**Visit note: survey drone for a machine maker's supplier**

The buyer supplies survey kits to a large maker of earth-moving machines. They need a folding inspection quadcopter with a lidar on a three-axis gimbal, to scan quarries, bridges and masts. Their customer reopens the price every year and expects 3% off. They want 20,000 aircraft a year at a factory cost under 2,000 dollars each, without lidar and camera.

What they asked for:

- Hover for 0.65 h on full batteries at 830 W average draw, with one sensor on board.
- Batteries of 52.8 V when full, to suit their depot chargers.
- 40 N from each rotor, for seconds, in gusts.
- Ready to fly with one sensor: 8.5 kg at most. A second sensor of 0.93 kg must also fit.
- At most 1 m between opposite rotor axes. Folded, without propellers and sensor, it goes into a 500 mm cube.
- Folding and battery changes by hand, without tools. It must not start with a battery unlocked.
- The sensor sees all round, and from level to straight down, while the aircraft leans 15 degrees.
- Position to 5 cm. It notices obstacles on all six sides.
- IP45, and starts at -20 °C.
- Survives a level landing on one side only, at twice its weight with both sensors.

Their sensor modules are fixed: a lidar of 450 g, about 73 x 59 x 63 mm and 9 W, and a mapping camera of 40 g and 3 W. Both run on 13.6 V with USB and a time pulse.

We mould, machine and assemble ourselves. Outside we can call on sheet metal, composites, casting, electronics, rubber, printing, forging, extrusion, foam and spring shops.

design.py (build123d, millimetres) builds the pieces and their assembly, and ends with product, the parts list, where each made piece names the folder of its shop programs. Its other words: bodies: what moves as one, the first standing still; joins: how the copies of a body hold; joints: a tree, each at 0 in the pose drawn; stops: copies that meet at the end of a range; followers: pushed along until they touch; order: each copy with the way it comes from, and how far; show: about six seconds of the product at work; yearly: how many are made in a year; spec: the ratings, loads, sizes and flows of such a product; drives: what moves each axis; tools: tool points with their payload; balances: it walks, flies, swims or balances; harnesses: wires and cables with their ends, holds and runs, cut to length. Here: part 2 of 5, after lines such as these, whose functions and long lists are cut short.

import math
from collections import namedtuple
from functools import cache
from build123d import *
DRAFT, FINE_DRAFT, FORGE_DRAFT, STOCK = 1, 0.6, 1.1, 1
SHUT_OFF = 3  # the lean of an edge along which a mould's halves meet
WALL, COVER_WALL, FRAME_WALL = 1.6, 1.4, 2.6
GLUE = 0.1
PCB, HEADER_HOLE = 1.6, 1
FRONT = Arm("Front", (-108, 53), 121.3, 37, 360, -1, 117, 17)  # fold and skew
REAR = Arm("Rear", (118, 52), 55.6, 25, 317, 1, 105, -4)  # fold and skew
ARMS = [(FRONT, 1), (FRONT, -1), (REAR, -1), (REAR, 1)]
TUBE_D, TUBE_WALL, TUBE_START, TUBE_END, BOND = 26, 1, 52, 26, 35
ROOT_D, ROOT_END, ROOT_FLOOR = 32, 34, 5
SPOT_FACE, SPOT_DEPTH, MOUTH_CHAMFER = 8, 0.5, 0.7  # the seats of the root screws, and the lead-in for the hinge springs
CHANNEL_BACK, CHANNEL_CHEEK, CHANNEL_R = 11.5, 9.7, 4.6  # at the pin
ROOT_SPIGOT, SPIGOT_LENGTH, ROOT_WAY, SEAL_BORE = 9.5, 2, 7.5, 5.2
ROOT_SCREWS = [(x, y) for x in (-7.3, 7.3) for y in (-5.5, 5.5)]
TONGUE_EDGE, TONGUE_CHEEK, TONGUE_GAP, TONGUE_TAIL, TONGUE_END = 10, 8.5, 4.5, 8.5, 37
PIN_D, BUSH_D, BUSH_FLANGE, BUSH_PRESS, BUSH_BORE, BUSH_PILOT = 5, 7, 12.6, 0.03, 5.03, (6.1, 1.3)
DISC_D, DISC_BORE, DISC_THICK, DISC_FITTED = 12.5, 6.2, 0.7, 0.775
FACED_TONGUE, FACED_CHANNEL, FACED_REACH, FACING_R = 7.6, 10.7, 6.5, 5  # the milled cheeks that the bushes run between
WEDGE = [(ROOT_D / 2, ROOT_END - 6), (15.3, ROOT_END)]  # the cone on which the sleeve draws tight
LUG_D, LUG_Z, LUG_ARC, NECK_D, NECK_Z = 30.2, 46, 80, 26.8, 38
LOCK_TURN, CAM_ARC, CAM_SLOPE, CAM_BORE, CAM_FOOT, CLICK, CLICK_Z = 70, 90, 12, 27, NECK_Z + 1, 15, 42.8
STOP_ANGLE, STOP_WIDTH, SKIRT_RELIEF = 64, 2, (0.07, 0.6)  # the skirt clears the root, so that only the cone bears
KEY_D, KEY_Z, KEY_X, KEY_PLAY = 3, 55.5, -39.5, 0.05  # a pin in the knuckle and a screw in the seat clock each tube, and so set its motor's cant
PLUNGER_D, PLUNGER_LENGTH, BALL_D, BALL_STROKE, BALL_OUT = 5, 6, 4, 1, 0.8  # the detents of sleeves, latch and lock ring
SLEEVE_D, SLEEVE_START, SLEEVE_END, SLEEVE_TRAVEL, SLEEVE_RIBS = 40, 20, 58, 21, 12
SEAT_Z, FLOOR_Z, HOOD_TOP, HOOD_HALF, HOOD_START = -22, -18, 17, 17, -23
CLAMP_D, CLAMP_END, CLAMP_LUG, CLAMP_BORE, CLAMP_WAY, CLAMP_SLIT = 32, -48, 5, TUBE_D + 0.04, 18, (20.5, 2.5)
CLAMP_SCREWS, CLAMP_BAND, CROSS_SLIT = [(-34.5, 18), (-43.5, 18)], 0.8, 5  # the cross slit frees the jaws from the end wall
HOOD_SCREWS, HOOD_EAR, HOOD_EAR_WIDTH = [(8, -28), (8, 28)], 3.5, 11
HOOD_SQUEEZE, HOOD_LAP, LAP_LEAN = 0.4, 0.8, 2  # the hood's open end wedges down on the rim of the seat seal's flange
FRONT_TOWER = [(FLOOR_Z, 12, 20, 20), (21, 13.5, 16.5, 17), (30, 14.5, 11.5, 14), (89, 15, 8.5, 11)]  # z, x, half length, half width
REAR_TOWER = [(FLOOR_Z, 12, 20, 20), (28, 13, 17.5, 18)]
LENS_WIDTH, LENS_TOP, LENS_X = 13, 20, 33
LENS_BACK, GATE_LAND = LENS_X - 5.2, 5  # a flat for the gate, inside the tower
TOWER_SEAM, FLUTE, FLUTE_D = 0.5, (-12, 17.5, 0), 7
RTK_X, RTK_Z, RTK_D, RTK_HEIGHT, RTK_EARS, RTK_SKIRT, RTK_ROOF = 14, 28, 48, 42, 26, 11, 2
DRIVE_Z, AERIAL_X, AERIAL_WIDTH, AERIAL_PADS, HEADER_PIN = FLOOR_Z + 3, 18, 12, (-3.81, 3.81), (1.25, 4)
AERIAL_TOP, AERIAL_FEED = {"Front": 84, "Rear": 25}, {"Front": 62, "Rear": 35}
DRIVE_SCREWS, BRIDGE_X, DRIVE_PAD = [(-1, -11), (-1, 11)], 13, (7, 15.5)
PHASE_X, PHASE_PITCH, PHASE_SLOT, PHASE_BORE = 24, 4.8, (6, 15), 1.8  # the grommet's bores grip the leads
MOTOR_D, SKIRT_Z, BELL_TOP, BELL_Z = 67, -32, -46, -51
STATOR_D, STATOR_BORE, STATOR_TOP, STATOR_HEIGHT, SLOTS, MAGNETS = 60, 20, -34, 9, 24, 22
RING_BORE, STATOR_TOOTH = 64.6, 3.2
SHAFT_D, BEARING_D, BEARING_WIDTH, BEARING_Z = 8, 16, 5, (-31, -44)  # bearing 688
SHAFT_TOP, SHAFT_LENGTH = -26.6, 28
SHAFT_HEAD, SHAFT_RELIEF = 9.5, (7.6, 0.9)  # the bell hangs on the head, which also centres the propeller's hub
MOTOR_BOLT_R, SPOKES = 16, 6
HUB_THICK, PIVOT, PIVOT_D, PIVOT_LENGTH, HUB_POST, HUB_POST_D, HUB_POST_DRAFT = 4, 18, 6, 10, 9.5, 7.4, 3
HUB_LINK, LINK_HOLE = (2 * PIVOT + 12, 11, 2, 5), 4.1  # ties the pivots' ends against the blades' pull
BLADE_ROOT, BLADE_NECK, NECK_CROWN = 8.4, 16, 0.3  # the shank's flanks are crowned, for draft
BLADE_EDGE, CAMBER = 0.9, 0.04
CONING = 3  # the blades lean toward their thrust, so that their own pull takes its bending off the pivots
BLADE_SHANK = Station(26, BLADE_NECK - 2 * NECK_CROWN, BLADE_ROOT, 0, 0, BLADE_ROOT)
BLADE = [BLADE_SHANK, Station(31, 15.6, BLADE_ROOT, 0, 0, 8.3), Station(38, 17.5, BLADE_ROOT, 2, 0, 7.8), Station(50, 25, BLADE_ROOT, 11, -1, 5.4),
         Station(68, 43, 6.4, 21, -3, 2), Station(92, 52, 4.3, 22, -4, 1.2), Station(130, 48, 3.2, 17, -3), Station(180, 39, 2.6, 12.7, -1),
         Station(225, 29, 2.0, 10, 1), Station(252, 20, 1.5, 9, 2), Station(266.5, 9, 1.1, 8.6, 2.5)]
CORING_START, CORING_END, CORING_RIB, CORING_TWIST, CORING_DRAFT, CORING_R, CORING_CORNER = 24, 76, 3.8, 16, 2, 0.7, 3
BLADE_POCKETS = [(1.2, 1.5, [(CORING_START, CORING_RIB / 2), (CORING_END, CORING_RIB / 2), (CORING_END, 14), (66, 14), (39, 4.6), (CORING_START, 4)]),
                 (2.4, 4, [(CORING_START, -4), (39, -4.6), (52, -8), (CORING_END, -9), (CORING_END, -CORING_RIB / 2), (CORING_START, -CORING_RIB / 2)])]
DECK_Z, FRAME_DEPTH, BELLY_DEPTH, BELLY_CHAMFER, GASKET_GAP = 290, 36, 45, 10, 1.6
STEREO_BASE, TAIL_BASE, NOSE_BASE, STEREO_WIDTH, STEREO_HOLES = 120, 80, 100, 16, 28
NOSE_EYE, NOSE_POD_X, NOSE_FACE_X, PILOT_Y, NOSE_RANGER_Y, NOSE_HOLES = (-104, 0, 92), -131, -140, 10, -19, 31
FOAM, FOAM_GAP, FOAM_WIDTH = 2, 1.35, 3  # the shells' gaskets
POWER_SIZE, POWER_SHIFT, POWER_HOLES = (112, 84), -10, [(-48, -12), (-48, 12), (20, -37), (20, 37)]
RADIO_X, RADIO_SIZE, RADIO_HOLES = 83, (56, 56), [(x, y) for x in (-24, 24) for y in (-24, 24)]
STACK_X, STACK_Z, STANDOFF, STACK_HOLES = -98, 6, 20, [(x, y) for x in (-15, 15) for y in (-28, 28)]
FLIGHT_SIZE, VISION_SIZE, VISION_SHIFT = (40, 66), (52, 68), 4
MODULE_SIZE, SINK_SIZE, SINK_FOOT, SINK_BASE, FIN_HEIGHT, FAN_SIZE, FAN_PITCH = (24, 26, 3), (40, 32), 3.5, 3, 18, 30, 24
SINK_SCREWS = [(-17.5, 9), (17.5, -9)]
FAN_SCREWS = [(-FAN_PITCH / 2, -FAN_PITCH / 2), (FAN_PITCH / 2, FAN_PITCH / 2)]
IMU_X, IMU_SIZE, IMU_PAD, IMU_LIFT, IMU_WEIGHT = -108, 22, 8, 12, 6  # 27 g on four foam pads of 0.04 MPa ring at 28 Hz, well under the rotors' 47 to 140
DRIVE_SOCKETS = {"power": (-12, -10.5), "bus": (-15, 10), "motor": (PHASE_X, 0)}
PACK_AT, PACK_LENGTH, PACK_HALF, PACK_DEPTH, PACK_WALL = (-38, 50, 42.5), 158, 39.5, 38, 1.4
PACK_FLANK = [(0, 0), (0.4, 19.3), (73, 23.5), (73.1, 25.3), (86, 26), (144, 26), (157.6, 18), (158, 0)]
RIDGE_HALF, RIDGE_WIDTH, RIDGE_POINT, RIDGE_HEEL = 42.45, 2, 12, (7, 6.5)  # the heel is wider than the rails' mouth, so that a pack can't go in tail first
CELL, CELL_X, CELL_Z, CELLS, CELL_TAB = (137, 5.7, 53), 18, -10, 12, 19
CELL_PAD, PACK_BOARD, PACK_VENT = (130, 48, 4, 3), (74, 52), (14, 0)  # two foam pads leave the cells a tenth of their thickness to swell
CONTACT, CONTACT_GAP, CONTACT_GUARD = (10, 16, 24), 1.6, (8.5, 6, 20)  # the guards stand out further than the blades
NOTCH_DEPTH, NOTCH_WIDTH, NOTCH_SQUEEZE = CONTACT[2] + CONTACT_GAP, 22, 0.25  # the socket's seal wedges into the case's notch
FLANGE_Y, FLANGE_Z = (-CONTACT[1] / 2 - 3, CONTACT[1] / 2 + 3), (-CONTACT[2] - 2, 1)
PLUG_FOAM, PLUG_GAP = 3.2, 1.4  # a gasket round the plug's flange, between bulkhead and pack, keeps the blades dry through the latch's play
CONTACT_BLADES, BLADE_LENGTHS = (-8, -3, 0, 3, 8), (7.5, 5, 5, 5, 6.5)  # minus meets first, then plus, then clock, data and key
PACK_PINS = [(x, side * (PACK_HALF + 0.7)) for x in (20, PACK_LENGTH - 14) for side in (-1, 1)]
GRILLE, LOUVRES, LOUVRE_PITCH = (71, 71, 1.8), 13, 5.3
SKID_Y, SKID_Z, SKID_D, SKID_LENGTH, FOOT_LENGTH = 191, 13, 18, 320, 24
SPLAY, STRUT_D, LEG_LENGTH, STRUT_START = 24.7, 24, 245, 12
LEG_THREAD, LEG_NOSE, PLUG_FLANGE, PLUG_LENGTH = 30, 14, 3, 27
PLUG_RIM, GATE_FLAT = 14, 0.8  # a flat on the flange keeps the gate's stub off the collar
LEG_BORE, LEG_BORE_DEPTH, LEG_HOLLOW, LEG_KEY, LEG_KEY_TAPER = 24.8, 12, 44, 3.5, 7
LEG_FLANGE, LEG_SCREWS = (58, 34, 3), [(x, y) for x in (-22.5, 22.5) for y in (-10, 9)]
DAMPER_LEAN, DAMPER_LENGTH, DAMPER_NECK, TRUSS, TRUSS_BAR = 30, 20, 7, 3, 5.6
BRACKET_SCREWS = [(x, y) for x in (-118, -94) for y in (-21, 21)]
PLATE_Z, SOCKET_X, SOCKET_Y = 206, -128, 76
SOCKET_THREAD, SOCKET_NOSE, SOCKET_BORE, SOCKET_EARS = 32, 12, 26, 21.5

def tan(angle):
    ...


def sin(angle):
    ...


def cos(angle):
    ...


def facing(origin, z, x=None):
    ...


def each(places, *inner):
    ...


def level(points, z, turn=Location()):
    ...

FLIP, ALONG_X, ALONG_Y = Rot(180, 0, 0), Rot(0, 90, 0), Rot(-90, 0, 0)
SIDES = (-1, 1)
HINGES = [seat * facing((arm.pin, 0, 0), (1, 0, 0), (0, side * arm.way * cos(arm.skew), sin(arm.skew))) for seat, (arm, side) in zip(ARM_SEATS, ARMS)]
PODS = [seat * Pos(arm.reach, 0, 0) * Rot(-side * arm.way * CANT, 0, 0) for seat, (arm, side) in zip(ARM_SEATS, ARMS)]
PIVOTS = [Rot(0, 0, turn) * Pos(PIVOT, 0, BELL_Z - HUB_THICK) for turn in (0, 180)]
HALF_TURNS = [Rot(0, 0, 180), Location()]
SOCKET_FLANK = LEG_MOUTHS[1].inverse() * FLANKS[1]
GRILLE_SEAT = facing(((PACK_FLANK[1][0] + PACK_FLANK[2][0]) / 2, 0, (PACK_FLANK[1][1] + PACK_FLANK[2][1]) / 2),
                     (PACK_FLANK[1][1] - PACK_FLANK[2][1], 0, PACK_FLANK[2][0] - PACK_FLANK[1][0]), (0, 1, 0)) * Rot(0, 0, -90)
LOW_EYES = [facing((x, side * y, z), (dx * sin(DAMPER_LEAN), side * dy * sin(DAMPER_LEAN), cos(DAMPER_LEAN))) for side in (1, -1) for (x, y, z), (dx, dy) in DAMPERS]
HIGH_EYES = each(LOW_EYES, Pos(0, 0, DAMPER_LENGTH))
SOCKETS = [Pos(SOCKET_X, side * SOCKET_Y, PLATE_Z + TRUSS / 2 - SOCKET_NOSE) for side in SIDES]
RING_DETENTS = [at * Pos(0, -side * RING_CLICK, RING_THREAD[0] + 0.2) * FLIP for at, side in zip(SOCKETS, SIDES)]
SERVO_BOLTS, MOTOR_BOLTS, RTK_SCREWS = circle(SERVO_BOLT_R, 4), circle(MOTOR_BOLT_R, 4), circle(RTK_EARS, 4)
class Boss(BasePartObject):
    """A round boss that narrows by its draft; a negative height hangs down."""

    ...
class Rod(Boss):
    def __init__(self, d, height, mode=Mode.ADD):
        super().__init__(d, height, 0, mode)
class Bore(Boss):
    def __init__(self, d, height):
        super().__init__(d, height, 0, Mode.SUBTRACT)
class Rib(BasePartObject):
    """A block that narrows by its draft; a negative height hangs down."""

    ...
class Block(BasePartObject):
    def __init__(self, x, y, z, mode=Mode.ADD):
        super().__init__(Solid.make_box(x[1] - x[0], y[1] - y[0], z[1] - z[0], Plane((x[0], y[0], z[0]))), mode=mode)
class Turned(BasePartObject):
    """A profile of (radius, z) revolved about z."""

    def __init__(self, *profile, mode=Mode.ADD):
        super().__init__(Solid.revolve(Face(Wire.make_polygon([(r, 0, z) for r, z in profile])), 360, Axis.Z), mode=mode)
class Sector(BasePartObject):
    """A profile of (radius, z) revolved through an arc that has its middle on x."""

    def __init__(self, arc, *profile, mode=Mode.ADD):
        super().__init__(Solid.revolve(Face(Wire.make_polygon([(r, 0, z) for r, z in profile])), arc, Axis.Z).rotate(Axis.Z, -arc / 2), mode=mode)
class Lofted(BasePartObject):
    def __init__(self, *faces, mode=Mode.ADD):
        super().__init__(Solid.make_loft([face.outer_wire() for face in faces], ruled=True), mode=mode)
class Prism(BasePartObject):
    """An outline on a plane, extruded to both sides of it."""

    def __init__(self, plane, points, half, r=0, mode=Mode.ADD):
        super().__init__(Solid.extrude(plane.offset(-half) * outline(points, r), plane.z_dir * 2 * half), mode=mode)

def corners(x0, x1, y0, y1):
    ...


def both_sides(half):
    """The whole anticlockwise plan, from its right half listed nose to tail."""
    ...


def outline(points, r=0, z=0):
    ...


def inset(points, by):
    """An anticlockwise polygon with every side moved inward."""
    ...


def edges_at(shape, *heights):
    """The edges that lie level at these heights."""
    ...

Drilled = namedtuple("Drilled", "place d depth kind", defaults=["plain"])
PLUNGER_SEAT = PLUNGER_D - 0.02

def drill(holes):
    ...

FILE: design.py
SINK_HOLES = [*(Drilled(at, 2.5, SINK_FOOT + SINK_BASE, "tap") for at in level(SINK_SCREWS, 0, FLIP)),
              *(Drilled(at, 2.5, 7, "blind") for at in level(FAN_SCREWS, SINK_FOOT + SINK_BASE + FIN_HEIGHT))]


def sink_section():
    half, root = SINK_SIZE[0] / 2, SINK_FOOT + SINK_BASE
    points = [(-half, root), (-half, 0), (5 - half, 0), (5 - half, SINK_FOOT), (half - 5, SINK_FOOT), (half - 5, 0), (half, 0), (half, root)]
    for x, thick in ((FAN_PITCH / 2, 4.6), (3.4, 1.4), (-3.4, 1.4), (-FAN_PITCH / 2, 4.6)):
        points += [(x + thick / 2, root), (x + thick / 2, root + FIN_HEIGHT), (x - thick / 2, root + FIN_HEIGHT), (x - thick / 2, root)]
    return points


def make_heat_sink():
    with BuildPart() as sink:
        Prism(Plane.XZ, sink_section(), SINK_SIZE[1] / 2)
        drill(SINK_HOLES)
    return sink.part


def make_inertial_isolator():
    return make_slab(IMU_PAD, IMU_PAD, IMU_LIFT, 2)


def make_slab(length, width, thickness, r=0, holes=(), d=2.7, shift=0):
    """Boards, pads, panes and weights."""
    with BuildPart() as slab:
        with Locations((shift, 0)):
            Rib(length, width, thickness, r, 0)
        if holes:
            with Locations(*holes):
                Bore(d, thickness)
    return slab.part


def make_power_board():
    return make_slab(*POWER_SIZE, PCB, 2, POWER_HOLES, shift=POWER_SHIFT)


def make_radio_board():
    return make_slab(*RADIO_SIZE, PCB, 2, RADIO_HOLES)


def make_flight_board():
    return make_slab(*FLIGHT_SIZE, PCB, 2, STACK_HOLES)


def make_vision_board():
    return make_slab(*VISION_SIZE, PCB, 2, STACK_HOLES + SINK_SCREWS, shift=VISION_SHIFT)


def make_inertial_board():
    return make_slab(IMU_SIZE, IMU_SIZE, PCB, 2)


def make_inertial_weight():
    return make_slab(IMU_SIZE, IMU_SIZE, IMU_WEIGHT, 2)


def make_stereo_board():
    return make_slab(STEREO_BASE + 12, STEREO_WIDTH, PCB, 2, [(side * STEREO_HOLES, 0) for side in SIDES])


def make_tail_board():
    return make_slab(TAIL_BASE + 12, STEREO_WIDTH, PCB, 2)


def make_nose_board():
    half = NOSE_BASE / 2
    with BuildPart() as board:
        extrude(outline(both_sides([(-half - 4, 4.5), (4 - half, 12), (half - 4, 12), (half + 4, 4.5)])), PCB)
        with Locations(*[(side * NOSE_HOLES, 0) for side in SIDES]):
            Bore(2.7, PCB)
    return board.part


# Batteries
def case_body(wall=0):
    with BuildPart() as body:
        with Locations((PACK_LENGTH / 2, 0)):
            Rib(PACK_LENGTH - 2 * wall, 2 * (PACK_HALF - wall), wall - PACK_DEPTH, 0, FINE_DRAFT)
        if wall:
            fillet(body.edges().filter_by(lambda edge: edge.center().Z < -wall), wall / 2)
            Rib(8, NOTCH_WIDTH, -NOTCH_DEPTH, 0, SHUT_OFF)  # the socket's notch
    return body.part


def pack_ridges(side):
    """The half of both guide ridges on that side of the seam: pointed in front, with a heel behind."""
    heel, rear = PACK_LENGTH - 3 - RIDGE_HEEL[0] / 2, PACK_LENGTH - 4
    rows = [(3, PACK_HALF + 0.6, 0.6), (3 + RIDGE_POINT, RIDGE_HALF, RIDGE_WIDTH), (rear, RIDGE_HALF, RIDGE_WIDTH)]
    Lofted(*[Plane.YZ.offset(x) * outline(corners(-half, half, *sorted((0, side * width)))) for x, half, width in rows])
    with Locations((heel, 0)):
        Rib(RIDGE_HEEL[0], 2 * RIDGE_HALF - 0.6, side * RIDGE_HEEL[1])


def make_battery_case():
    floor, back = 1 - PACK_DEPTH, CONTACT[0] + PCB
    with BuildPart() as case:
        add(case_body())
        pack_ridges(-1)
        add(case_body(PACK_WALL), mode=Mode.SUBTRACT)
        # The board stands in a slot at each edge, and two ribs between the cells' tabs back the socket
        with Locations(*[(x, side * (PACK_HALF - 2.3), floor) for x in (CONTACT[0] - 0.92, back + 0.92) for side in SIDES]):
            Rib(1.8, 3.4, -floor - 1, 0, FINE_DRAFT)
        with Locations(*[(back + 2.92, side * CELL[1], floor) for side in SIDES]):
            Rib(5.8, 2, -floor - 1, 0, FINE_DRAFT)
        with Locations(*PACK_PINS):
            Bore(1.8, -1.2)
    return case.part


def lid_body(wall=0):
    height = PACK_FLANK[4][1]
    section = [(PACK_HALF, 0), (PACK_HALF - 0.4, height - 3), (PACK_HALF - 4.4, height + 1)]
    with BuildPart() as body:
        flank = inset(PACK_FLANK[::-1], wall)
        Prism(Plane.XZ, [(flank[0][0], 0), *flank[1:-1], (flank[-1][0], 0)], PACK_HALF + 1)
        end = inset(section + [(-y, z) for y, z in section[::-1]], wall)
        Prism(Plane.YZ, [(end[0][0], 0), *end[1:-1], (end[-1][0], 0)], PACK_LENGTH + 1, mode=Mode.INTERSECT)
        if wall:
            for start, stop in ((0, PACK_FLANK[2][0]), (PACK_FLANK[4][0] + wall, PACK_LENGTH)):  # before and behind the panel's step
                fillet(body.edges().filter_by(lambda edge: edge.center().Z > wall and start < edge.center().X < stop), wall / 2)
            Rib(6, NOTCH_WIDTH, CONTACT_GAP, 0, SHUT_OFF)
    return body.part


def make_battery_lid():
    with BuildPart() as lid:
        add(lid_body())
        pack_ridges(1)
        add(lid_body(PACK_WALL), mode=Mode.SUBTRACT)
        with Locations((GRILLE_SEAT * Pos(*PACK_VENT, 1)).position):
            Boss(5, -4, 3, Mode.SUBTRACT)  # the pressure vent, behind the grille
        with Locations(*PACK_PINS):
            Boss(1.6, -1, 3)
    return lid.part


def make_side_grille():
    with BuildPart() as grille:
        Rib(*GRILLE, 1.5)
        for x, length in ((-24, 16), (14, 39)):
            with Locations((x, 0)), GridLocations(0, LOUVRE_PITCH, 1, LOUVRES):
                Rib(length, 2.6, GRILLE[2], 0, 0, Mode.SUBTRACT)
        with Locations((-9.5, 0, GRILLE[2])):
            Rib(3, GRILLE[1] - 4, -0.8, mode=Mode.SUBTRACT)
    return grille.part


def make_battery_board():
    return make_slab(*PACK_BOARD, PCB, 2)


def make_cell_pad():
    return make_slab(*CELL_PAD)


def make_cell():
    with BuildPart() as cell:
        Block((0, CELL[0]), (-CELL[1] / 2, CELL[1] / 2), (-CELL[2] / 2, CELL[2] / 2))
        with Locations((0, 0, -CELL_TAB), (0, 0, CELL_TAB)):
            Block((CONTACT[0] + PCB - CELL_X, 0), (-0.4, 0.4), (-4, 4))
    return cell.part


def make_heater_film():
    with BuildPart() as film:
        Block((0, CELL[0] - 8), (-34, 34), (0, 0.4))
        with Locations((CONTACT[0] - CELL_X, 0)):
            Block((0, CELL_X - CONTACT[0]), (-5.5, 5.5), (0, 0.4))
            Block((-0.4, 0), (-5.5, 5.5), (-3.7, 0.4))
    return film.part


def make_pack_socket():
    reach, half, length = CONTACT_GUARD
    with BuildPart() as socket:
        Block((0.3, CONTACT[0]), (-CONTACT[1] / 2, CONTACT[1] / 2), (-CONTACT[2], 0))
        with Locations(*[(0, 0, z - CONTACT[2] / 2) for z in CONTACT_BLADES]):
            Block((0, 8), (-4, 4), (-0.7, 0.7), Mode.SUBTRACT)
        with Locations(*[Pos(0, side * half, -CONTACT[2] / 2) * ALONG_X for side in SIDES]):
            Rib(length + 0.8, 2.4, reach + 0.5, 0, 2, Mode.SUBTRACT)
    return socket.part


def make_pack_seal():
    seam, end = -CONTACT[2] / 2, CONTACT[2] / 2 + CONTACT_GAP + NOTCH_SQUEEZE
    with BuildPart() as seal:
        extrude(outline(both_sides([(x, NOTCH_WIDTH / 2 + NOTCH_SQUEEZE - (x - seam) * tan(SHUT_OFF)) for x in (-end, end)]), 0.5), 3)
        Rib(CONTACT[2] - 0.3, CONTACT[1] - 0.3, 3, 0, 0, Mode.SUBTRACT)
    return seal.part


def make_pack_plug():
    with BuildPart() as plug:
        Block((-7, 0), (-CONTACT[1] / 2, CONTACT[1] / 2), (-CONTACT[2], 0))
        Block((-1.3, 0), FLANGE_Y, FLANGE_Z)
        for z, length in zip(CONTACT_BLADES, BLADE_LENGTHS):
            with Locations((0, 0, z - CONTACT[2] / 2)):
                Block((0, length), (-3.5, 3.5), (-0.4, 0.4))
        with Locations(*[Pos(0, side * CONTACT_GUARD[1], -CONTACT[2] / 2) * ALONG_X for side in SIDES]):
            Rib(CONTACT_GUARD[2], 1.8, CONTACT_GUARD[0], 0, 3)
    return plug.part


PLUG_GASKET_EDGES = [(inset(corners(*FLANGE_Y, *FLANGE_Z), -by), by + 0.5) for by in (FOAM_WIDTH, 0)]


def make_plug_gasket():
    with BuildPart() as gasket:
        for edge, mode in zip(PLUG_GASKET_EDGES, (Mode.ADD, Mode.SUBTRACT)):
            extrude(outline(*edge), PLUG_FOAM, mode=mode)
    return gasket.part


# Legs
LEG_SOCKET_HOLES = [Drilled(SOCKET_FLANK * at, 3.4, 4) for at in level(LEG_SCREWS, LEG_FLANGE[2])]


def socket_bounds(less=0):
    """What lies outside the frame's flank and under the socket's sloping top."""
    top = LEG_FLANGE[1] / 2 - less
    with BuildPart() as bounds:
        with Locations(SOCKET_FLANK):
            Prism(Plane.YZ, [(top, less), (top - 150 * tan(25), 150), (-250, 150), (-250, less)], 150)
    return bounds.part

def leg_socket_forging(stock=STOCK):
    length, height, thick = LEG_FLANGE
    with BuildPart() as socket:
        Turned((0, 0), (LEG_THREAD / 2 - 1, 0), (LEG_THREAD / 2 + stock / 2, 1 + stock / 2), (LEG_THREAD / 2 + stock, LEG_NOSE), (16.4, LEG_NOSE), (18.4, 62), (0, 62))
        with Locations(SOCKET_FLANK * Pos(0, 0, thick / 2)):
            Prism(Plane.XY, [(1 - length / 2, -height / 2), (length / 2 - 1, -height / 2), (length / 2, height / 2), (-length / 2, height / 2)], thick / 2)
        Turned((0, 0), (12.05, 0), (11.3, PLUG_LENGTH + 3), (5, LEG_HOLLOW), (0, LEG_HOLLOW), mode=Mode.SUBTRACT)
        with Locations((0, 10.5, LEG_BORE_DEPTH + 2)):
            Rib(LEG_KEY, 4.6, LEG_HOLLOW - LEG_BORE_DEPTH - 2, 0, -LEG_KEY_TAPER)  # the wedge that clocks the skid; the collar draws the plug's slot tight on it
        add(socket_bounds(), mode=Mode.INTERSECT)
    return socket.part


def make_leg_socket():
    with BuildPart() as socket:
        add(leg_socket_forging(0))
        Bore(LEG_BORE, LEG_BORE_DEPTH)
        drill(LEG_SOCKET_HOLES)
    return socket.part


def make_leg_plug():
    spigot, end = STRUT_D / 2 - TUBE_WALL - 0.03, -PLUG_FLANGE - 28
    with BuildPart() as plug:
        Turned((8.7, PLUG_LENGTH), (10.9, PLUG_LENGTH), (11.33, PLUG_LENGTH - 1), (11.6, LEG_BORE_DEPTH), (LEG_BORE / 2 - 0.16, LEG_BORE_DEPTH - 1.5), (LEG_BORE / 2 - 0.05, 0),
               (PLUG_RIM, 0), (PLUG_RIM, -PLUG_FLANGE), (spigot, -PLUG_FLANGE), (spigot - 0.28, end), (7.45, end))
        split(bisect_by=Plane.YZ.offset(PLUG_RIM - GATE_FLAT), keep=Keep.BOTTOM)
        with Locations((0, 10.5, LEG_BORE_DEPTH + 1)):
            Rib(LEG_KEY - 2 * tan(LEG_KEY_TAPER), 7, PLUG_LENGTH - LEG_BORE_DEPTH, 0, -LEG_KEY_TAPER, Mode.SUBTRACT)
    return plug.part


def ring_bore(major, start, end, threaded):
    """The threaded length of a moulded ring's bore: as moulded, or at the thread's major diameter."""
    core = major / 2 - 0.8
    return [(major / 2, start), (major / 2, end), (core, end)] if threaded else [(core + abs(end - start) * tan(FINE_DRAFT), start), (core, end)]


COLLAR_THREAD = (11, 0)


def make_leg_collar(threaded=True):
    with BuildPart() as collar:
        Turned(*ring_bore(LEG_THREAD, *COLLAR_THREAD, threaded), (14.15, -PLUG_FLANGE), (12.35, -PLUG_FLANGE), (12.2, -15), (14.6, -15), (17.9, -3), (17.9, -1), (17.7, COLLAR_THREAD[0]))
        with Locations(*[(side * 19.7, 0, -1) for side in SIDES]):
            Rib(11, 4.4, -14, 1.8, 2)
    return collar.part


TEE_LENGTH, TEE_HEIGHT = 44, 38
TEE_BLEND = [(8, 15.8, 5.6, 6.5), (14, 12.6, 4.5, 6), (24, 10.6, 3, 4)]  # z, x, half length, half width


def make_leg_tee():
    with BuildPart() as tee:
        Turned((0, 0), (10.5, 0), (STRUT_D / 2 + 2, STRUT_START - 2), (STRUT_D / 2 + 2, TEE_HEIGHT), (0, TEE_HEIGHT))
        for side in SIDES:  # the blends between the two sleeves
            Lofted(*[oval(z, side * x, half_length, half_width) for z, x, half_length, half_width in TEE_BLEND])
        Turned((0, 5.5), (10.2, 5.5), (11, STRUT_START), (11, TEE_HEIGHT), (0, TEE_HEIGHT), mode=Mode.SUBTRACT)
        Cylinder(SKID_D / 2 + 2.2, TEE_LENGTH, rotation=(0, 90, 0))
        with Locations(ALONG_X, FLIP * Rot(0, -90, 0)):
            Boss(SKID_D + 0.06, TEE_LENGTH / 2, -FINE_DRAFT, Mode.SUBTRACT)
        with Locations((0, 0, STRUT_START)):
            Boss(STRUT_D + 0.06, TEE_HEIGHT, -FINE_DRAFT, Mode.SUBTRACT)
    return tee.part


def make_skid_foot():
    with BuildPart() as foot:
        Turned((0, 3), (SKID_Z - 1.5, 3), (SKID_Z, 1.5), (SKID_Z, -3), (SKID_Z - 1.2, -5), (SKID_Z - 1.2, -11), (SKID_Z - 0.4, -13), (SKID_Z - 0.4, -16),
               (SKID_Z - 2.2, 3 - FOOT_LENGTH), (SKID_D / 2 - 0.3, 3 - FOOT_LENGTH), (SKID_D / 2 - 0.3, 0), (0, 0))
    return foot.part


def make_tube(d, length, wall=TUBE_WALL):
    with BuildPart() as tube:
        Rod(d, length)
        Bore(d - 2 * wall, length)
    return tube.part


# Arm hinges
def channel(back, edge, cheek, top, bottom, mode, r=CHANNEL_R):
    """A length of the hinge's drafted section; its sizes hold at the pin."""
    grow = top * tan(FORGE_DRAFT)
    with Locations(((edge - back) / 2, 0, top)):
        Rib(back + edge + 2 * grow, 2 * (cheek + grow), bottom - top, r, FORGE_DRAFT, mode)


def root_channel(arm):
    stop = (TONGUE_EDGE + 0.45 - ROOT_D / 2 * cos(arm.fold)) / sin(arm.fold)  # where the folded tongue meets the mouth's edge
    channel(CHANNEL_BACK, CHANNEL_BACK, CHANNEL_CHEEK, -stop, ROOT_FLOOR + SPOT_DEPTH - arm.pin, Mode.SUBTRACT, CHANNEL_R - (TONGUE_END + stop) * tan(FORGE_DRAFT))
    channel(CHANNEL_BACK, 25, CHANNEL_CHEEK, TONGUE_END, -stop, Mode.SUBTRACT)


def root_forging(arm):
    with BuildPart() as root:
        with Locations((0, 0, ROOT_END)):
            Boss(ROOT_D + STOCK, -ROOT_END - arm.pin - SPIGOT_LENGTH, -2.2)
        root_channel(arm)
    return root.part


ROOT_PIN_HOLE = Drilled(facing((0, 17, 0), (0, 1, 0)), PIN_D - 0.012, 34, "ream")


def root_holes(arm):
    return [ROOT_PIN_HOLE, *(Drilled(at, 4.3, ROOT_FLOOR + 0.2) for at in level(ROOT_SCREWS, -arm.pin, FLIP))]


def make_root(arm):
    spigot, end = ROOT_SPIGOT / 2 - 0.05, -arm.pin - SPIGOT_LENGTH
    with BuildPart() as root:
        Turned((0, end), (spigot - 0.4, end), (spigot, end + 0.4), (spigot, -arm.pin), (ROOT_D / 2, -arm.pin), *WEDGE, (0, ROOT_END))
        root_channel(arm)
        with Locations((ROOT_D / 2 - BUSH_FLANGE / 2 - FACING_R, 0, -FACED_REACH)):
            Rib(ROOT_D, 2 * FACED_CHANNEL, ROOT_END + FACED_REACH, FACING_R, 0, Mode.SUBTRACT)
            with Locations((0, 0, ROOT_END + FACED_REACH)):
                Rib(ROOT_D + 2 * MOUTH_CHAMFER, 2 * (FACED_CHANNEL + MOUTH_CHAMFER), -1, FACING_R + MOUTH_CHAMFER, 45, Mode.SUBTRACT)
        with Locations((0, 0, end)):
            Bore(ROOT_WAY, SPIGOT_LENGTH + ROOT_FLOOR + SPOT_DEPTH)
        with Locations(*level(ROOT_SCREWS, ROOT_FLOOR - arm.pin)):
            Bore(SPOT_FACE, arm.pin + ROOT_END)
        drill(root_holes(arm))
    return root.part


def make_front_root():
    return make_root(FRONT)


def make_rear_root():
    return make_root(REAR)


SLEEVE_DETENT, TUBE_KEY = facing((-NECK_D / 2 + 0.2, 0, CLICK_Z), (-1, 0, 0)), facing((TUBE_D / 2 - 0.1, 0, KEY_Z), (1, 0, 0))
KNUCKLE_HOLES = [Drilled(facing((0, 9, 0), (0, 1, 0)), BUSH_D, 18, "ream"), Drilled(SLEEVE_DETENT * Pos(0, 0, 0.2), PLUNGER_SEAT, 5.5, "ream"), Drilled(TUBE_KEY, KEY_D - 0.01, 4.5, "ream")]
KNUCKLE_SPIGOT, KNUCKLE_END = TUBE_D - 2 * TUBE_WALL - 2 * GLUE, TUBE_START + BOND
KNUCKLE_TURNED = [(LUG_D / 2, TONGUE_END), (LUG_D / 2, TUBE_START - 1), (LUG_D / 2 - 1, TUBE_START),
                  (KNUCKLE_SPIGOT / 2, TUBE_START), (KNUCKLE_SPIGOT / 2, KNUCKLE_END - 0.5), (KNUCKLE_SPIGOT / 2 - 0.5, KNUCKLE_END)]
KNUCKLE_FORGED = [(LUG_D / 2 + STOCK, TONGUE_END), (LUG_D / 2 + 0.6, TUBE_START + STOCK), (12.9, TUBE_START + 3), (12.28, KNUCKLE_END)]


def cam_way():
    """The gap between the lugs, through which a cam of the sleeve passes."""
    length, x, y = TUBE_START + 3 - TONGUE_END, LUG_D * cos(LUG_ARC / 2), LUG_D * sin(LUG_ARC / 2)
    with BuildPart() as gap:
        add(Solid.extrude(outline([(0, 0), (x, y), (-x, y)], 0, TONGUE_END), (0, -length * tan(3), length)))
        with Locations((0, 0, TONGUE_END)):
            Boss(NECK_D + 0.7, length, 2.5, Mode.SUBTRACT)
    return gap.part


def knuckle_body(outside):
    with BuildPart() as knuckle:
        channel(CHANNEL_BACK - 0.02, TONGUE_EDGE, TONGUE_CHEEK - 0.1, TONGUE_END, -TONGUE_TAIL - 1, Mode.ADD)
        with Locations((6, 0, -TONGUE_TAIL - 1)):
            Rib(30, 2 * TONGUE_GAP + 0.4, TONGUE_END + TONGUE_TAIL + 1, 2.5, FORGE_DRAFT, Mode.SUBTRACT)
        with BuildSketch(Plane.XZ):
            Rectangle(30, 12, align=(Align.CENTER, Align.MAX))
            Circle(TONGUE_TAIL, mode=Mode.SUBTRACT)
        extrude(amount=10, both=True, mode=Mode.SUBTRACT)
        Turned((0, TONGUE_END), *outside, (10.4, KNUCKLE_END), (9.4, TONGUE_END + 2.8), (0, TONGUE_END + 2.8))
        with Locations((0, 0, TONGUE_END)):
            Rib(15, 7.4, 3, 3.5, 0, Mode.SUBTRACT)
        with Locations(*HALF_TURNS):
            add(cam_way(), mode=Mode.SUBTRACT)
    return knuckle.part


def make_arm_knuckle():
    with BuildPart() as knuckle:
        add(knuckle_body(KNUCKLE_TURNED))
        with Locations(*HALF_TURNS):
            Block((-ROOT_D / 2, ROOT_D / 2), (FACED_TONGUE, FACED_CHANNEL), (-TONGUE_TAIL, FACED_REACH), Mode.SUBTRACT)
        Turned(*corners(NECK_D / 2, LUG_D, NECK_Z, LUG_Z), mode=Mode.SUBTRACT)
        drill(KNUCKLE_HOLES)
    return knuckle.part


BUSH_FACE = FACED_CHANNEL - FACED_TONGUE - 2 * DISC_FITTED
BUSH_SEATS = [facing((0, side * FACED_TONGUE, 0), (0, side, 0)) for side in SIDES]


def make_hinge_bush():  # the two meet in the middle, so that the springs don't pinch the tongue
    barrel, pilot, top = (BUSH_D + BUSH_PRESS) / 2, BUSH_PILOT[0] / 2, BUSH_FACE + BUSH_PILOT[1]
    return make_turned((BUSH_BORE / 2, -FACED_TONGUE), (barrel - 0.3, -FACED_TONGUE), (barrel, 0.5 - FACED_TONGUE), (barrel, 0), (BUSH_FLANGE / 2, 0), (BUSH_FLANGE / 2, BUSH_FACE),
                       (pilot, BUSH_FACE), (pilot, top), (BUSH_BORE / 2, top))


def make_lock_sleeve():
    r, bore, foot = SLEEVE_D / 2, LUG_D / 2 + 0.12, CAM_FOOT
    with BuildPart() as cam:
        with Locations(Rot(0, 0, 90 - LOCK_TURN)):
            Sector(CAM_ARC, (CAM_BORE / 2, foot), (bore + 1, foot), (bore + 1, LUG_Z + 2), (CAM_BORE / 2 + 0.1, LUG_Z + 2))
        split(bisect_by=Plane(Pos(0, 0, LUG_Z) * Rot(0, 0, LUG_ARC / 2 - 1) * Rot(CAM_SLOPE, 0, 0)), keep=Keep.BOTTOM)
        with Locations(*[Rot(0, 0, k * CLICK) * Pos(NECK_D / 2 - 0.2 + BALL_OUT - BALL_D / 2, 0, foot) for k in range(-2, 3)]):
            Boss(BALL_D - 0.06, LUG_Z + 1 - foot, -FINE_DRAFT, Mode.SUBTRACT)
        with Locations(Rot(0, 0, STOP_ANGLE) * Pos(CAM_BORE / 2 + 1.25, 0, foot)):
            Rib(2.6, STOP_WIDTH, TUBE_START - 1 - foot, 0, FINE_DRAFT)
    with BuildPart() as sleeve:
        Turned((ROOT_D / 2 + 0.7, SLEEVE_START), (ROOT_D / 2 + 0.15, SLEEVE_START + 0.6), (ROOT_D / 2 + SKIRT_RELIEF[0], WEDGE[0][1] - SKIRT_RELIEF[1]), WEDGE[1],
               (bore, foot), (bore + 0.2, SLEEVE_END), (16.6, SLEEVE_END), (r - 1.6, SLEEVE_END - 4), (r - 1.1, SLEEVE_START))
        with Locations((0, 0, SLEEVE_START)), PolarLocations(r - 1.6, SLEEVE_RIBS):
            Rib(3.4, 5, SLEEVE_END - SLEEVE_START - 5, 1.2, FINE_DRAFT)
        with Locations(*HALF_TURNS):
            add(cam.part)
    return sleeve.part


def arm_tube_length(arm):
    return arm.reach - arm.pin - TUBE_START - TUBE_END


SEAT_KEY = Pos(KEY_X, 0, CLAMP_D / 2 + 1)


def make_arm_tube(k):
    """Notched for the knuckle's pin and drilled for the seat's screw; the angle between the two is each arm's own."""
    with BuildPart() as tube:
        with Locations((0, 0, TUBE_START)):
            add(make_tube(TUBE_D, arm_tube_length(ARMS[k][0])))
        with BuildSketch(Plane.YZ), Locations((0, TUBE_START)):
            SlotCenterToCenter(2 * (KEY_Z - TUBE_START) + 1, KEY_D + KEY_PLAY, rotation=90)
        extrude(amount=TUBE_D, mode=Mode.SUBTRACT)
        with Locations(HINGES[k].inverse() * PODS[k] * SEAT_KEY):
            Bore(KEY_D + KEY_PLAY, -8)
    return tube.part


# Pods
SEAT_HOLES = [*(Drilled(at, 3.4, 5, "sink") for at in level(MOTOR_BOLTS, FLOOR_Z)),
              *(Drilled(at, 2.5, 5, "tap") for at in level(HOOD_SCREWS, FLOOR_Z)),
              *(Drilled(at, 2, DRIVE_Z - SEAT_Z + 1, "tap") for at in level(DRIVE_SCREWS, DRIVE_Z)),
              *(Drilled(at, 3.4, CLAMP_LUG) for at in level(CLAMP_SCREWS, CLAMP_LUG)),
              *(Drilled(at, 3, CLAMP_LUG + 3, "tap") for at in level(CLAMP_SCREWS, 0)), Drilled(SEAT_KEY, KEY_D, 5, "tap")]


def seat_forging():
    _, column_x, column_r, _ = REAR_TOWER[0]
    with BuildPart() as seat:
        with Locations((0, 0, SEAT_Z)):
            with Locations((column_x, 0)):
                Boss(2 * column_r + 0.6, FLOOR_Z - SEAT_Z, 3)
            with Locations((1 - TUBE_END / 2, 0)):
                Rib(TUBE_END, 2 * HOOD_HALF + 0.6, FLOOR_Z - SEAT_Z, 0, 3)
            with Locations((HOOD_SCREWS[0][0], 0)):
                Rib(HOOD_EAR_WIDTH + 1, 2 * HOOD_SCREWS[1][1] + 9, FLOOR_Z - SEAT_Z, 5.5, 3)
        Lofted(*[outline(corners(abs(z) * tan(FORGE_DRAFT) - TUBE_END - 0.8, HOOD_START - 0.1 - (z - SEAT_Z) * tan(FORGE_DRAFT), -half, half), 0, z)
                 for z, half in ((SEAT_Z, HOOD_HALF + 0.5), (0, HOOD_HALF - 0.3), (HOOD_TOP - 5, HOOD_HALF - 0.7), (HOOD_TOP, HOOD_HALF - 6))])
        with Locations(ALONG_X):
            Turned((0, -TUBE_END), (CLAMP_D / 2, -TUBE_END), (CLAMP_D / 2, CLAMP_END + 4), (CLAMP_D / 2 + CLAMP_BAND, CLAMP_END + 3.5), (CLAMP_D / 2 + CLAMP_BAND, CLAMP_END - 2), (0, CLAMP_END - 2))
        for side in SIDES:
            split(bisect_by=Plane((CLAMP_END - 1.5, 0, 0), z_dir=(cos(3), 0, side * sin(3))))
        with Locations(SEAT_KEY):
            Boss(7, -3, -10)
        for height in (CLAMP_LUG, -CLAMP_LUG - 2.5):
            with Locations(*[(x, y - 1, 0) for x, y in CLAMP_SCREWS]):
                Rib(7.4, 10, height, 3.3, 2)
        with Locations(*level(DRIVE_SCREWS, FLOOR_Z)):
            Boss(4.8, DRIVE_Z - FLOOR_Z, 3)
        with Locations((PHASE_X, 0, FLOOR_Z)):
            Rib(*PHASE_SLOT, SEAT_Z - FLOOR_Z, 2.5, 3, Mode.SUBTRACT)
    return seat.part


def make_motor_seat():
    with BuildPart() as seat:
        add(seat_forging())
        split(bisect_by=Plane.YZ.offset(CLAMP_END))
        with Locations(Pos(-TUBE_END, 0, 0) * ALONG_X):
            Bore(CLAMP_BORE, CLAMP_END + TUBE_END)
            Bore(CLAMP_WAY, 4)
        with BuildSketch(Plane.XZ), Locations((CLAMP_END, 0)):
            SlotOverall(2 * CLAMP_SLIT[0], CLAMP_SLIT[1])
        extrude(amount=-CLAMP_D, mode=Mode.SUBTRACT)
        with Locations((CLAMP_END + CLAMP_SLIT[0], 0)):
            Block((-CLAMP_SLIT[1], 0), (CROSS_SLIT, CLAMP_D), (-CLAMP_D / 2, CLAMP_D / 2), Mode.SUBTRACT)
        drill(SEAT_HOLES)
    return seat.part


def oval(z, x, half_length, half_width):
    return Face(Wire([Edge.make_ellipse(half_width, half_length, Plane((x, 0, z), x_dir=(0, 1, 0), z_dir=(0, 0, 1)))]))


def housing_body(arm, wall=0):
    """The hood over the drive, and the tower that rises from it."""
    rows = [(z, x, a - wall - 0.01, b - wall) for z, x, a, b in (FRONT_TOWER if arm is FRONT else REAR_TOWER)]
    if arm is FRONT:
        rows[-1] = (rows[-1][0] - wall, *rows[-1][1:])
        if not wall:
            z, x, a, b = rows[2]
            rows.insert(2, (z - 0.3, x, a + TOWER_SEAM, b + TOWER_SEAM))
    with BuildPart() as body:
        with Locations((HOOD_START + 8, 0, FLOOR_Z)):
            Rib(46, 2 * (HOOD_HALF - wall), HOOD_TOP - FLOOR_Z - wall, 0, 3)
        fillet(body.edges().filter_by(Axis.X).group_by(Axis.Z)[-1], 7 - wall)
        Lofted(*[oval(*row) for row in rows])
        if arm is FRONT:
            fillet(body.edges().group_by(Axis.Z)[-1], wall / 2 if wall else 2)
        with Locations(*[(FLUTE[0], side * FLUTE[1], FLUTE[2] - wall) for side in SIDES]):
            Boss(FLUTE_D + 2 * wall, HOOD_TOP + 2, -3, Mode.SUBTRACT)
    return body.part


def lens_notch(play=0):
    with BuildPart() as notch:
        with Locations((LENS_X - 2, 0, FLOOR_Z)):
            Rib(14, LENS_WIDTH - 2 * play, LENS_TOP - FLOOR_Z - play)
    return notch.part


def aerial_guide():  # a forked rib under the tower's roof takes the tip of the aerial board
    (roof, x, half, _), tip, slot = FRONT_TOWER[-1], AERIAL_TOP[FRONT.name], PCB / 2
    with BuildPart() as guide:
        with Locations((x, 0, roof - 1)):
            Rib(2 * half - 0.9, 1.8, tip - roof - 6, 0, FINE_DRAFT)
        with Locations((AERIAL_X + slot, 0, tip)):
            Prism(Plane.XZ, [(-slot - 1.5, -7.5), (slot + 1.5, -7.5), (slot + 0.06, -3), (slot, 1), (-slot, 1), (-slot - 0.06, -3)], 1, mode=Mode.SUBTRACT)
    return guide.part


def hood_foot(by, height, draft, mode):
    """The plan of the hood's foot, from the seat seal's flange round the tower."""
    start, (_, x, r, _) = HOOD_START + HOOD_LAP + 0.2, REAR_TOWER[0]
    with Locations(((start + x) / 2, 0)):
        Rib(x - start, 2 * (HOOD_HALF - by), height, 0, draft, mode)
    with Locations((x, 0)):
        Boss(2 * (r - by), height, draft, mode)


def make_hood_gasket():
    """A strip under the hood's walls; the seat seal's flange shuts its open end."""
    with BuildPart() as gasket:
        hood_foot(0.2, FOAM, 0, Mode.ADD)
        hood_foot(FOAM_WIDTH, FOAM, 0, Mode.SUBTRACT)
    return gasket.part


def make_antenna_housing(arm):
    with BuildPart() as housing:
        add(housing_body(arm))
        with Locations((HOOD_SCREWS[0][0], 0, FLOOR_Z)):
            Rib(HOOD_EAR_WIDTH, 2 * HOOD_SCREWS[1][1] + 8, HOOD_EAR, 5)
        add(housing_body(arm, COVER_WALL), mode=Mode.SUBTRACT)
        if arm is FRONT:
            add(aerial_guide())
        split(bisect_by=Plane((HOOD_START, 0, FLOOR_Z), z_dir=(cos(FINE_DRAFT), 0, -sin(FINE_DRAFT))))
        add(lens_notch(), mode=Mode.SUBTRACT)
        with Locations((0, 0, FLOOR_Z)):
            hood_foot(-0.1, FOAM_GAP, DRAFT, Mode.SUBTRACT)  # room for the gasket; the ears stand on the seat
        with Locations(*level(HOOD_SCREWS, FLOOR_Z)):
            Bore(2.9, HOOD_EAR)
    return housing.part


def make_front_antenna_housing():
    return make_antenna_housing(FRONT)


def make_rear_antenna_housing():
    return make_antenna_housing(REAR)


def make_lamp_lens():
    with BuildPart() as lens:
        Prism(Plane.XZ, [(LENS_X - 3.6, FLOOR_Z + FOAM_GAP), (LENS_X - 1.6, FLOOR_Z + FOAM_GAP), (LENS_X - 0.9, FLOOR_Z + 4), (LENS_X - 2.2, LENS_TOP - 2), (LENS_X - 3, LENS_TOP),
                         (LENS_BACK, LENS_TOP), (LENS_BACK, LENS_TOP - GATE_LAND)], LENS_WIDTH)
        add(lens_notch(0.04), mode=Mode.INTERSECT)
    return lens.part


def rtk_flange(thick=2.5):
    Boss(RTK_D + 2, thick, 3)
    with PolarLocations(RTK_EARS - 1, len(RTK_SCREWS), 45):
        Rib(9, 7.8, thick, 3, 3)


def make_rtk_base():
    with BuildPart() as base:
        rtk_flange()
        with Locations((REAR_TOWER[1][1] - RTK_X, 0)):
            Boss(31.8, -2.5)
            Bore(28.5, -2.5)
        Bore(18, 2.5)
        with Locations(*RTK_SCREWS):
            Boss(5, -2.5)
            Cylinder(0.9, 5, mode=Mode.SUBTRACT)
    return base.part


def make_rtk_cap():
    with BuildPart() as cap:
        Boss(RTK_D - 0.6, RTK_HEIGHT, 4)
        fillet(cap.edges().group_by(Axis.Z)[-1], 4)
        rtk_flange(2)
        with Locations((0, 0, 2)):
            Boss(RTK_D + 1.4, RTK_SKIRT, 11)
            with PolarLocations(0, len(RTK_SCREWS), 45), Locations(*[(0, side * 2.9) for side in SIDES]):
                Lofted(outline(corners(RTK_D / 2 - 1.5, RTK_EARS + 1, -0.68, 0.68)), outline(corners(RTK_D / 2 - 2.5, RTK_D / 2 - 1.5, -0.55, 0.55), 0, RTK_SKIRT))
            with Locations(*RTK_SCREWS):
                Boss(4.4, RTK_SKIRT, -FINE_DRAFT, Mode.SUBTRACT)
        Boss(RTK_D - 3.6, RTK_HEIGHT - RTK_ROOF, 4.3, Mode.SUBTRACT)
        fillet(edges_at(cap, RTK_HEIGHT - RTK_ROOF), RTK_ROOF / 2)
        with Locations(*RTK_SCREWS):
            Bore(2.5, 2.5)
    return cap.part


def make_drive_board():
    with BuildPart() as board:
        extrude(outline(both_sides([(HOOD_START + 1, 14.8), (20.5, 14.8), (28, 7)]), 1), PCB)
        with Locations(*DRIVE_SCREWS):
            Bore(2.2, PCB)
        for name, pitch, hole, grid in (("power", 5.4, 1.75, (2, 1)), ("motor", PHASE_PITCH, 1.55, (1, 3))):
            with Locations(DRIVE_SOCKETS[name]), GridLocations(pitch, pitch, *grid):
                Bore(hole, PCB)
        with Locations(*[(AERIAL_X - HEADER_PIN[0], y) for y in AERIAL_PADS]):
            Bore(HEADER_HOLE, PCB)
    return board.part


def make_aerial_board(arm):
    with BuildPart() as board:
        Block((-AERIAL_WIDTH / 2, AERIAL_WIDTH / 2), (0, AERIAL_TOP[arm.name] - DRIVE_Z - PCB), (0, PCB))
        with Locations(*[(x, HEADER_PIN[1]) for x in AERIAL_PADS]):
            Bore(HEADER_HOLE, PCB)
    return board.part


def make_front_aerial_board():
    return make_aerial_board(FRONT)


def make_rear_aerial_board():
    return make_aerial_board(REAR)


# Motors
BASE_HOLES = [Drilled(at, 3, 8, "tap") for at in level(MOTOR_BOLTS, SEAT_Z)]
BEARING_TOP, BEARING_SEAT, STATOR_SEAT, BASE_BORE = BEARING_Z[0] + BEARING_WIDTH, BEARING_D - 0.01, STATOR_BORE - 0.04, 14  # the seats are N7, and stay tight to 70 C
BEARING_SHOULDERS = (BEARING_Z[1] + BEARING_WIDTH, BEARING_Z[0])  # thrust bears on the lower, and the rotor hangs on the upper


def base_forging():
    r = MOTOR_D / 2
    with BuildPart() as base:
        Turned((0, SEAT_Z + STOCK), (r - 4, SEAT_Z + STOCK), (r - 0.2, SEAT_Z - 2.5), (r, SKIRT_Z), (r - 1.6, SKIRT_Z), (r - 2, SEAT_Z - 3.4), (r - 3.5, SEAT_Z - 1.8), (13, SEAT_Z - 1.8),
               (12, SEAT_Z - 3), (10.8, BEARING_Z[1]), (7, BEARING_Z[1]), (6, STATOR_TOP), (0, STATOR_TOP + 2))
        with Locations((0, 0, SEAT_Z - 1)), PolarLocations(MOTOR_BOLT_R - 2, len(MOTOR_BOLTS), 45):
            Rib(10.4, 6.4, -6, 3, 3)
        with Locations((PHASE_X, 0, SEAT_Z + STOCK)):
            Rib(*PHASE_SLOT, -3, 2.5, 0, Mode.SUBTRACT)
    return base.part


def make_motor_base():
    with BuildPart() as base:
        add(base_forging())
        split(bisect_by=Plane.XY.offset(SEAT_Z), keep=Keep.BOTTOM)
        for mouth, shoulder, inward in zip((BEARING_Z[1], SEAT_Z), BEARING_SHOULDERS, (0.3, -0.3)):
            Turned((0, mouth), (BEARING_SEAT / 2 + 0.3, mouth), (BEARING_SEAT / 2, mouth + inward), (BEARING_SEAT / 2, shoulder), (0, shoulder), mode=Mode.SUBTRACT)
        Bore(BASE_BORE, BEARING_Z[1])
        Turned(*corners(STATOR_SEAT / 2, 12, BEARING_Z[1], STATOR_TOP), mode=Mode.SUBTRACT)
        drill(BASE_HOLES)
    return base.part


HUB_SCREWS = [(0, -HUB_POST), (0, HUB_POST)]
BELL_HOLES = [Drilled(at, 3, 7, "tap") for at in level(HUB_SCREWS, BELL_Z, FLIP)]
BELL_BORE, BELL_SPIGOT = SHAFT_D - 0.02, RING_BORE - 0.06


def bell_forging(stock=0.8):
    r, spigot = MOTOR_D / 2, BELL_SPIGOT / 2 + stock
    with BuildPart() as bell:
        Turned((0, BELL_Z - stock), (r - 3.1 - stock, BELL_Z - stock), (r - 0.1, BELL_TOP - 2), (r, BELL_TOP), (spigot, BELL_TOP), (spigot, BELL_TOP + 2), (30.7, BELL_TOP + 2), (30.5, BELL_Z + 3.5), (29, BELL_Z + 2.2),
               (13.2, BELL_Z + 2.2), (13, BELL_Z + 6), (5.2, BELL_Z + 6), (5.1 - stock / 10, BEARING_Z[1] + stock), (0, BEARING_Z[1] + stock))
        with BuildSketch(Plane.XY.offset(BELL_Z - stock)) as vents:
            Circle(28)
            Circle(13.8, mode=Mode.SUBTRACT)
            with PolarLocations(20, SPOKES, 180 / SPOKES):
                Rectangle(20, 5, mode=Mode.SUBTRACT)
            fillet(vents.vertices().filter_by(lambda v: abs(v.Y) > 1), 2)
        extrude(amount=3 + stock, mode=Mode.SUBTRACT)
    return bell.part


def make_motor_bell():
    with BuildPart() as bell:
        add(bell_forging(0))
        with Locations((0, 0, BELL_Z)):
            Bore(BELL_BORE, 8)
        drill(BELL_HOLES)
    return bell.part


SHAFT_HOLE, SHAFT_SHOULDER = Drilled(Location(), 4, 9, "blind"), BELL_Z - SHAFT_TOP
SHAFT_SPACER = (10.5, BEARING_SHOULDERS[1] - BEARING_SHOULDERS[0] - 0.02, 1.2)  # short of the shoulders, so that the shaft screw preloads the pair


def make_motor_shaft():
    with BuildPart() as shaft:
        Rod(SHAFT_D, -SHAFT_LENGTH)
        with Locations((0, 0, SHAFT_SHOULDER)):
            Rod(SHAFT_HEAD, -SHAFT_LENGTH - SHAFT_SHOULDER)
            Turned(*corners(SHAFT_RELIEF[0] / 2, SHAFT_D, 0, SHAFT_RELIEF[1]), mode=Mode.SUBTRACT)
        chamfer(edges_at(shaft, 0, -SHAFT_LENGTH), 0.3)
        drill([SHAFT_HOLE])
    return shaft.part


def make_shaft_spacer():
    return make_tube(*SHAFT_SPACER)


def make_stator():
    with BuildPart() as stator:
        with BuildSketch():
            Circle(19)
            with PolarLocations(24, SLOTS):
                Rectangle(11, STATOR_TOOTH)
            with PolarLocations(STATOR_D / 2 - 0.7, SLOTS):
                Rectangle(1.1, 6)
            Circle(STATOR_BORE / 2, mode=Mode.SUBTRACT)
        extrude(amount=-STATOR_HEIGHT)
        with Locations((0, 0, -STATOR_HEIGHT / 2)), PolarLocations(24, SLOTS):
            Box(8, 4.8, STATOR_HEIGHT + 5)
    return stator.part


def make_magnet_ring():
    with BuildPart() as ring:
        Turned(*corners(RING_BORE / 2, MOTOR_D / 2, BELL_TOP, SKIRT_Z - 0.8))
        with Locations((0, 0, STATOR_TOP - STATOR_HEIGHT / 2)), PolarLocations(STATOR_D / 2 + 1.4, MAGNETS):
            Box(2.1, 7, STATOR_HEIGHT)
    return ring.part


# Propellers
HUB_HOLES = [Drilled(Pos(0, 0, BELL_Z), SHAFT_HEAD + 0.03, 5, "ream"), *(Drilled(pivot * FLIP, 4, 8, "tap") for pivot in PIVOTS),
             *(Drilled(at, 3.3, HUB_THICK + PIVOT_LENGTH + 1) for at in level(HUB_SCREWS, BELL_Z))]
STOP_POST_D = HUB_POST_D - 0.8 * PIVOT_LENGTH * tan(HUB_POST_DRAFT)  # a folded blade meets the post a little above its middle
BLADE_SWING = 180 - math.degrees(math.atan2(HUB_POST, PIVOT) + math.asin((BLADE_NECK + STOP_POST_D) / 2 / math.hypot(HUB_POST, PIVOT)))


def hub_forging():
    with BuildPart() as hub:
        with Locations((0, 0, BELL_Z)):
            Rib(2 * PIVOT + 16, 16, -HUB_THICK, 7.5, 2)
            Boss(28, -HUB_THICK, 2)
            with Locations((-PIVOT, 0), (PIVOT, 0)):
                Boss(7.6, 3, 2)
            with Locations(*level(HUB_SCREWS, -HUB_THICK)):
                Boss(HUB_POST_D, -PIVOT_LENGTH, HUB_POST_DRAFT)
    return hub.part


def make_propeller_hub():
    with BuildPart() as hub:
        add(hub_forging())
        drill(HUB_HOLES)
    return hub.part


def make_hub_link():
    return make_slab(*HUB_LINK, [(side * PIVOT, 0) for side in SIDES], LINK_HOLE)

def skin(radius, chord, thickness, angle, rise, land, side):
    """The upper (1), middle (0) or lower (-1) line of a cambered section, from the leading edge at +y."""
    points, height = [], rise + (radius - BLADE_SHANK.radius) * tan(CONING)
    for t in (0, 0.04, 0.15, 0.33, 0.55, 0.8, 1):
        swell = 2.6 * math.sqrt(t) * (1 - t) * (thickness - land)
        middle = (0.5 - t) * chord * sin(angle) + 4 * CAMBER * (chord - BLADE_SHANK.chord) * t * (1 - t)
        points.append(Vector(radius - PIVOT, (0.5 - t) * chord * cos(angle), height + middle + side * (swell + land) / 2))
    return Edge.make_spline(points, parameters=[0, 0.07, 0.18, 0.35, 0.56, 0.8, 1])


def crowned(start, end):
    return Edge.make_spline([start, (start + end) / 2 + Vector(0, NECK_CROWN * (end - start).Z / BLADE_ROOT), end])


def aerofoil(*row):
    """A section with a crowned land at both edges."""
    upper, lower = skin(*row, 1), skin(*row, -1)
    return Wire([upper, crowned(upper @ 1, lower @ 1), lower, crowned(lower @ 0, upper @ 0)])


def blade_pocket(roof, fall, plan):
    mouth = -BLADE_ROOT / 2 - 2
    with BuildPart() as pocket:
        extrude(outline([(radius - PIVOT, y) for radius, y in plan], z=mouth), -2 * mouth)
        draft(pocket.faces().sort_by(Axis.Z)[1:-1], Plane.XY.offset(mouth), CORING_DRAFT)
        uprights = pocket.edges().filter_by(lambda edge: abs((edge % 0.5).Z) > 0.9).sort_by(Axis.X)
        fillet(uprights[2:], CORING_CORNER)
        split(bisect_by=Plane(Pos(CORING_START - PIVOT, 0, roof) * Rot(CORING_TWIST, fall, 0)), keep=Keep.BOTTOM)
        top, start = pocket.faces().sort_by(lambda face: face.normal_at().Z)[-1], pocket.faces().sort_by(Axis.X)[0]
        fillet([*top.edges(), *start.edges().sort_by(Axis.Z)[1:-1]], CORING_R)
    return pocket.part


@cache
def make_anticlockwise_blade():
    """A deep, ribbed shank that runs out into the aerofoil without a step."""
    with BuildPart() as blade:
        add(Solid.make_loft([aerofoil(*row) for row in BLADE]))
        extrude(Face(aerofoil(*BLADE_SHANK)), BLADE_SHANK.radius - PIVOT, (-1, 0, 0))
        heel = split(blade.faces().sort_by(Axis.X)[0], Plane.XZ, Keep.BOTTOM, mode=Mode.PRIVATE)
        revolve(heel.faces(), Axis.Z, 180)
        Cylinder(PIVOT_D / 2 + 0.1, BLADE_ROOT, mode=Mode.SUBTRACT)
        add([blade_pocket(*row) for row in BLADE_POCKETS], mode=Mode.SUBTRACT)
    return blade.part


def make_clockwise_blade():
    with BuildPart() as blade:
        add(make_anticlockwise_blade())
        mirror(about=Plane.XZ, mode=Mode.REPLACE)
    return blade.part


# Gimbal mount
BRACKET_Z = DECK_Z - BELLY_DEPTH - TRUSS / 2


def hipped(flat, eyes, lift):
    """All that lies under a flat top whose front, sides and back slope through the dampers' eyes."""
    front, side, back = ((eye * Pos(0, 0, lift)).position for eye in eyes[:3])
    top, low = flat + lift, flat - 150

    def run(eye, z):
        return (eye.Z - z) / tan(DAMPER_LEAN)

    with BuildPart() as roof:
        Lofted(*[outline(corners(front.X - run(front, z), back.X + run(back, z), -side.Y - run(side, z), side.Y + run(side, z)), 0, z) for z in (low, top)])
    return roof.part


def truss(flat, eyes, bars, pads):
    """Bars and round pads of the right half, mirrored, and cut to a bent plate."""
    top, depth = flat + TRUSS, eyes[0].position.Z - flat - 12
    joints = {end: 8 for bar in bars for end in bar if end[1]} | {tuple(eye.position)[:2]: 16 for eye in eyes[:3]} | pads
    with BuildPart() as plate:
        for (x, y), d in joints.items():
            with Locations((x, y, top)):
                Boss(d, depth, 2)
        for a, b in bars:
            a, b = Vector(*a, top), Vector(*b, top) if b[1] else Vector(a[0], -a[1], top)
            with Locations(facing((a + b) / 2, (0, 0, 1), b - a)):
                Rib((b - a).length, TRUSS_BAR, depth, 0, FORGE_DRAFT)
        split(bisect_by=Plane.XZ, keep=Keep.BOTTOM)
        add(hipped(flat, eyes, TRUSS / 2), mode=Mode.INTERSECT)
        add(hipped(flat, eyes, -TRUSS / 2), mode=Mode.SUBTRACT)
        mirror(about=Plane.XZ)
    return plate.part


BRACKET_HOLES = [*(Drilled(eye * Pos(0, 0, TRUSS / 2), DAMPER_NECK, TRUSS + 1) for eye in HIGH_EYES),
                 *(Drilled(at, 3.4, TRUSS + 1) for at in level(BRACKET_SCREWS, BRACKET_Z + TRUSS / 2))]
SOCKET_SCREWS, PLATE_BARS = [(-SOCKET_EARS, 0), (SOCKET_EARS, 0)], [(SOCKET_X - 18, 34), (SOCKET_X + 20, 34)]
PLATE_HOLES = [*(Drilled(eye * Pos(0, 0, TRUSS / 2), DAMPER_NECK, TRUSS + 1) for eye in LOW_EYES),
               *(Drilled(at, 2.5, TRUSS + 1, "tap") for at in each(SOCKETS, *level(SOCKET_SCREWS, SOCKET_NOSE))),
               *(Drilled(at, PLUNGER_SEAT, TRUSS + 2, "ream") for at in RING_DETENTS)]


def bracket_casting():
    front, side, back = (tuple(eye.position)[:2] for eye in HIGH_EYES[:3])
    fore, aft = BRACKET_SCREWS[1], BRACKET_SCREWS[3]
    knee, hip, brace, stay = (-143, 54), (-94, 56), (-158, 22), (-62, 26)
    bars = [(fore, (0, 0)), (aft, (0, 0)), (fore, aft), (fore, knee), (knee, front), (front, brace), (brace, fore), (brace, knee),
            (aft, hip), (hip, side), (hip, back), (back, stay), (stay, aft)]
    return truss(BRACKET_Z, HIGH_EYES, bars, {fore: 11, aft: 11})


def make_gimbal_bracket():
    with BuildPart() as bracket:
        add(bracket_casting())
        drill(BRACKET_HOLES)
    return bracket.part
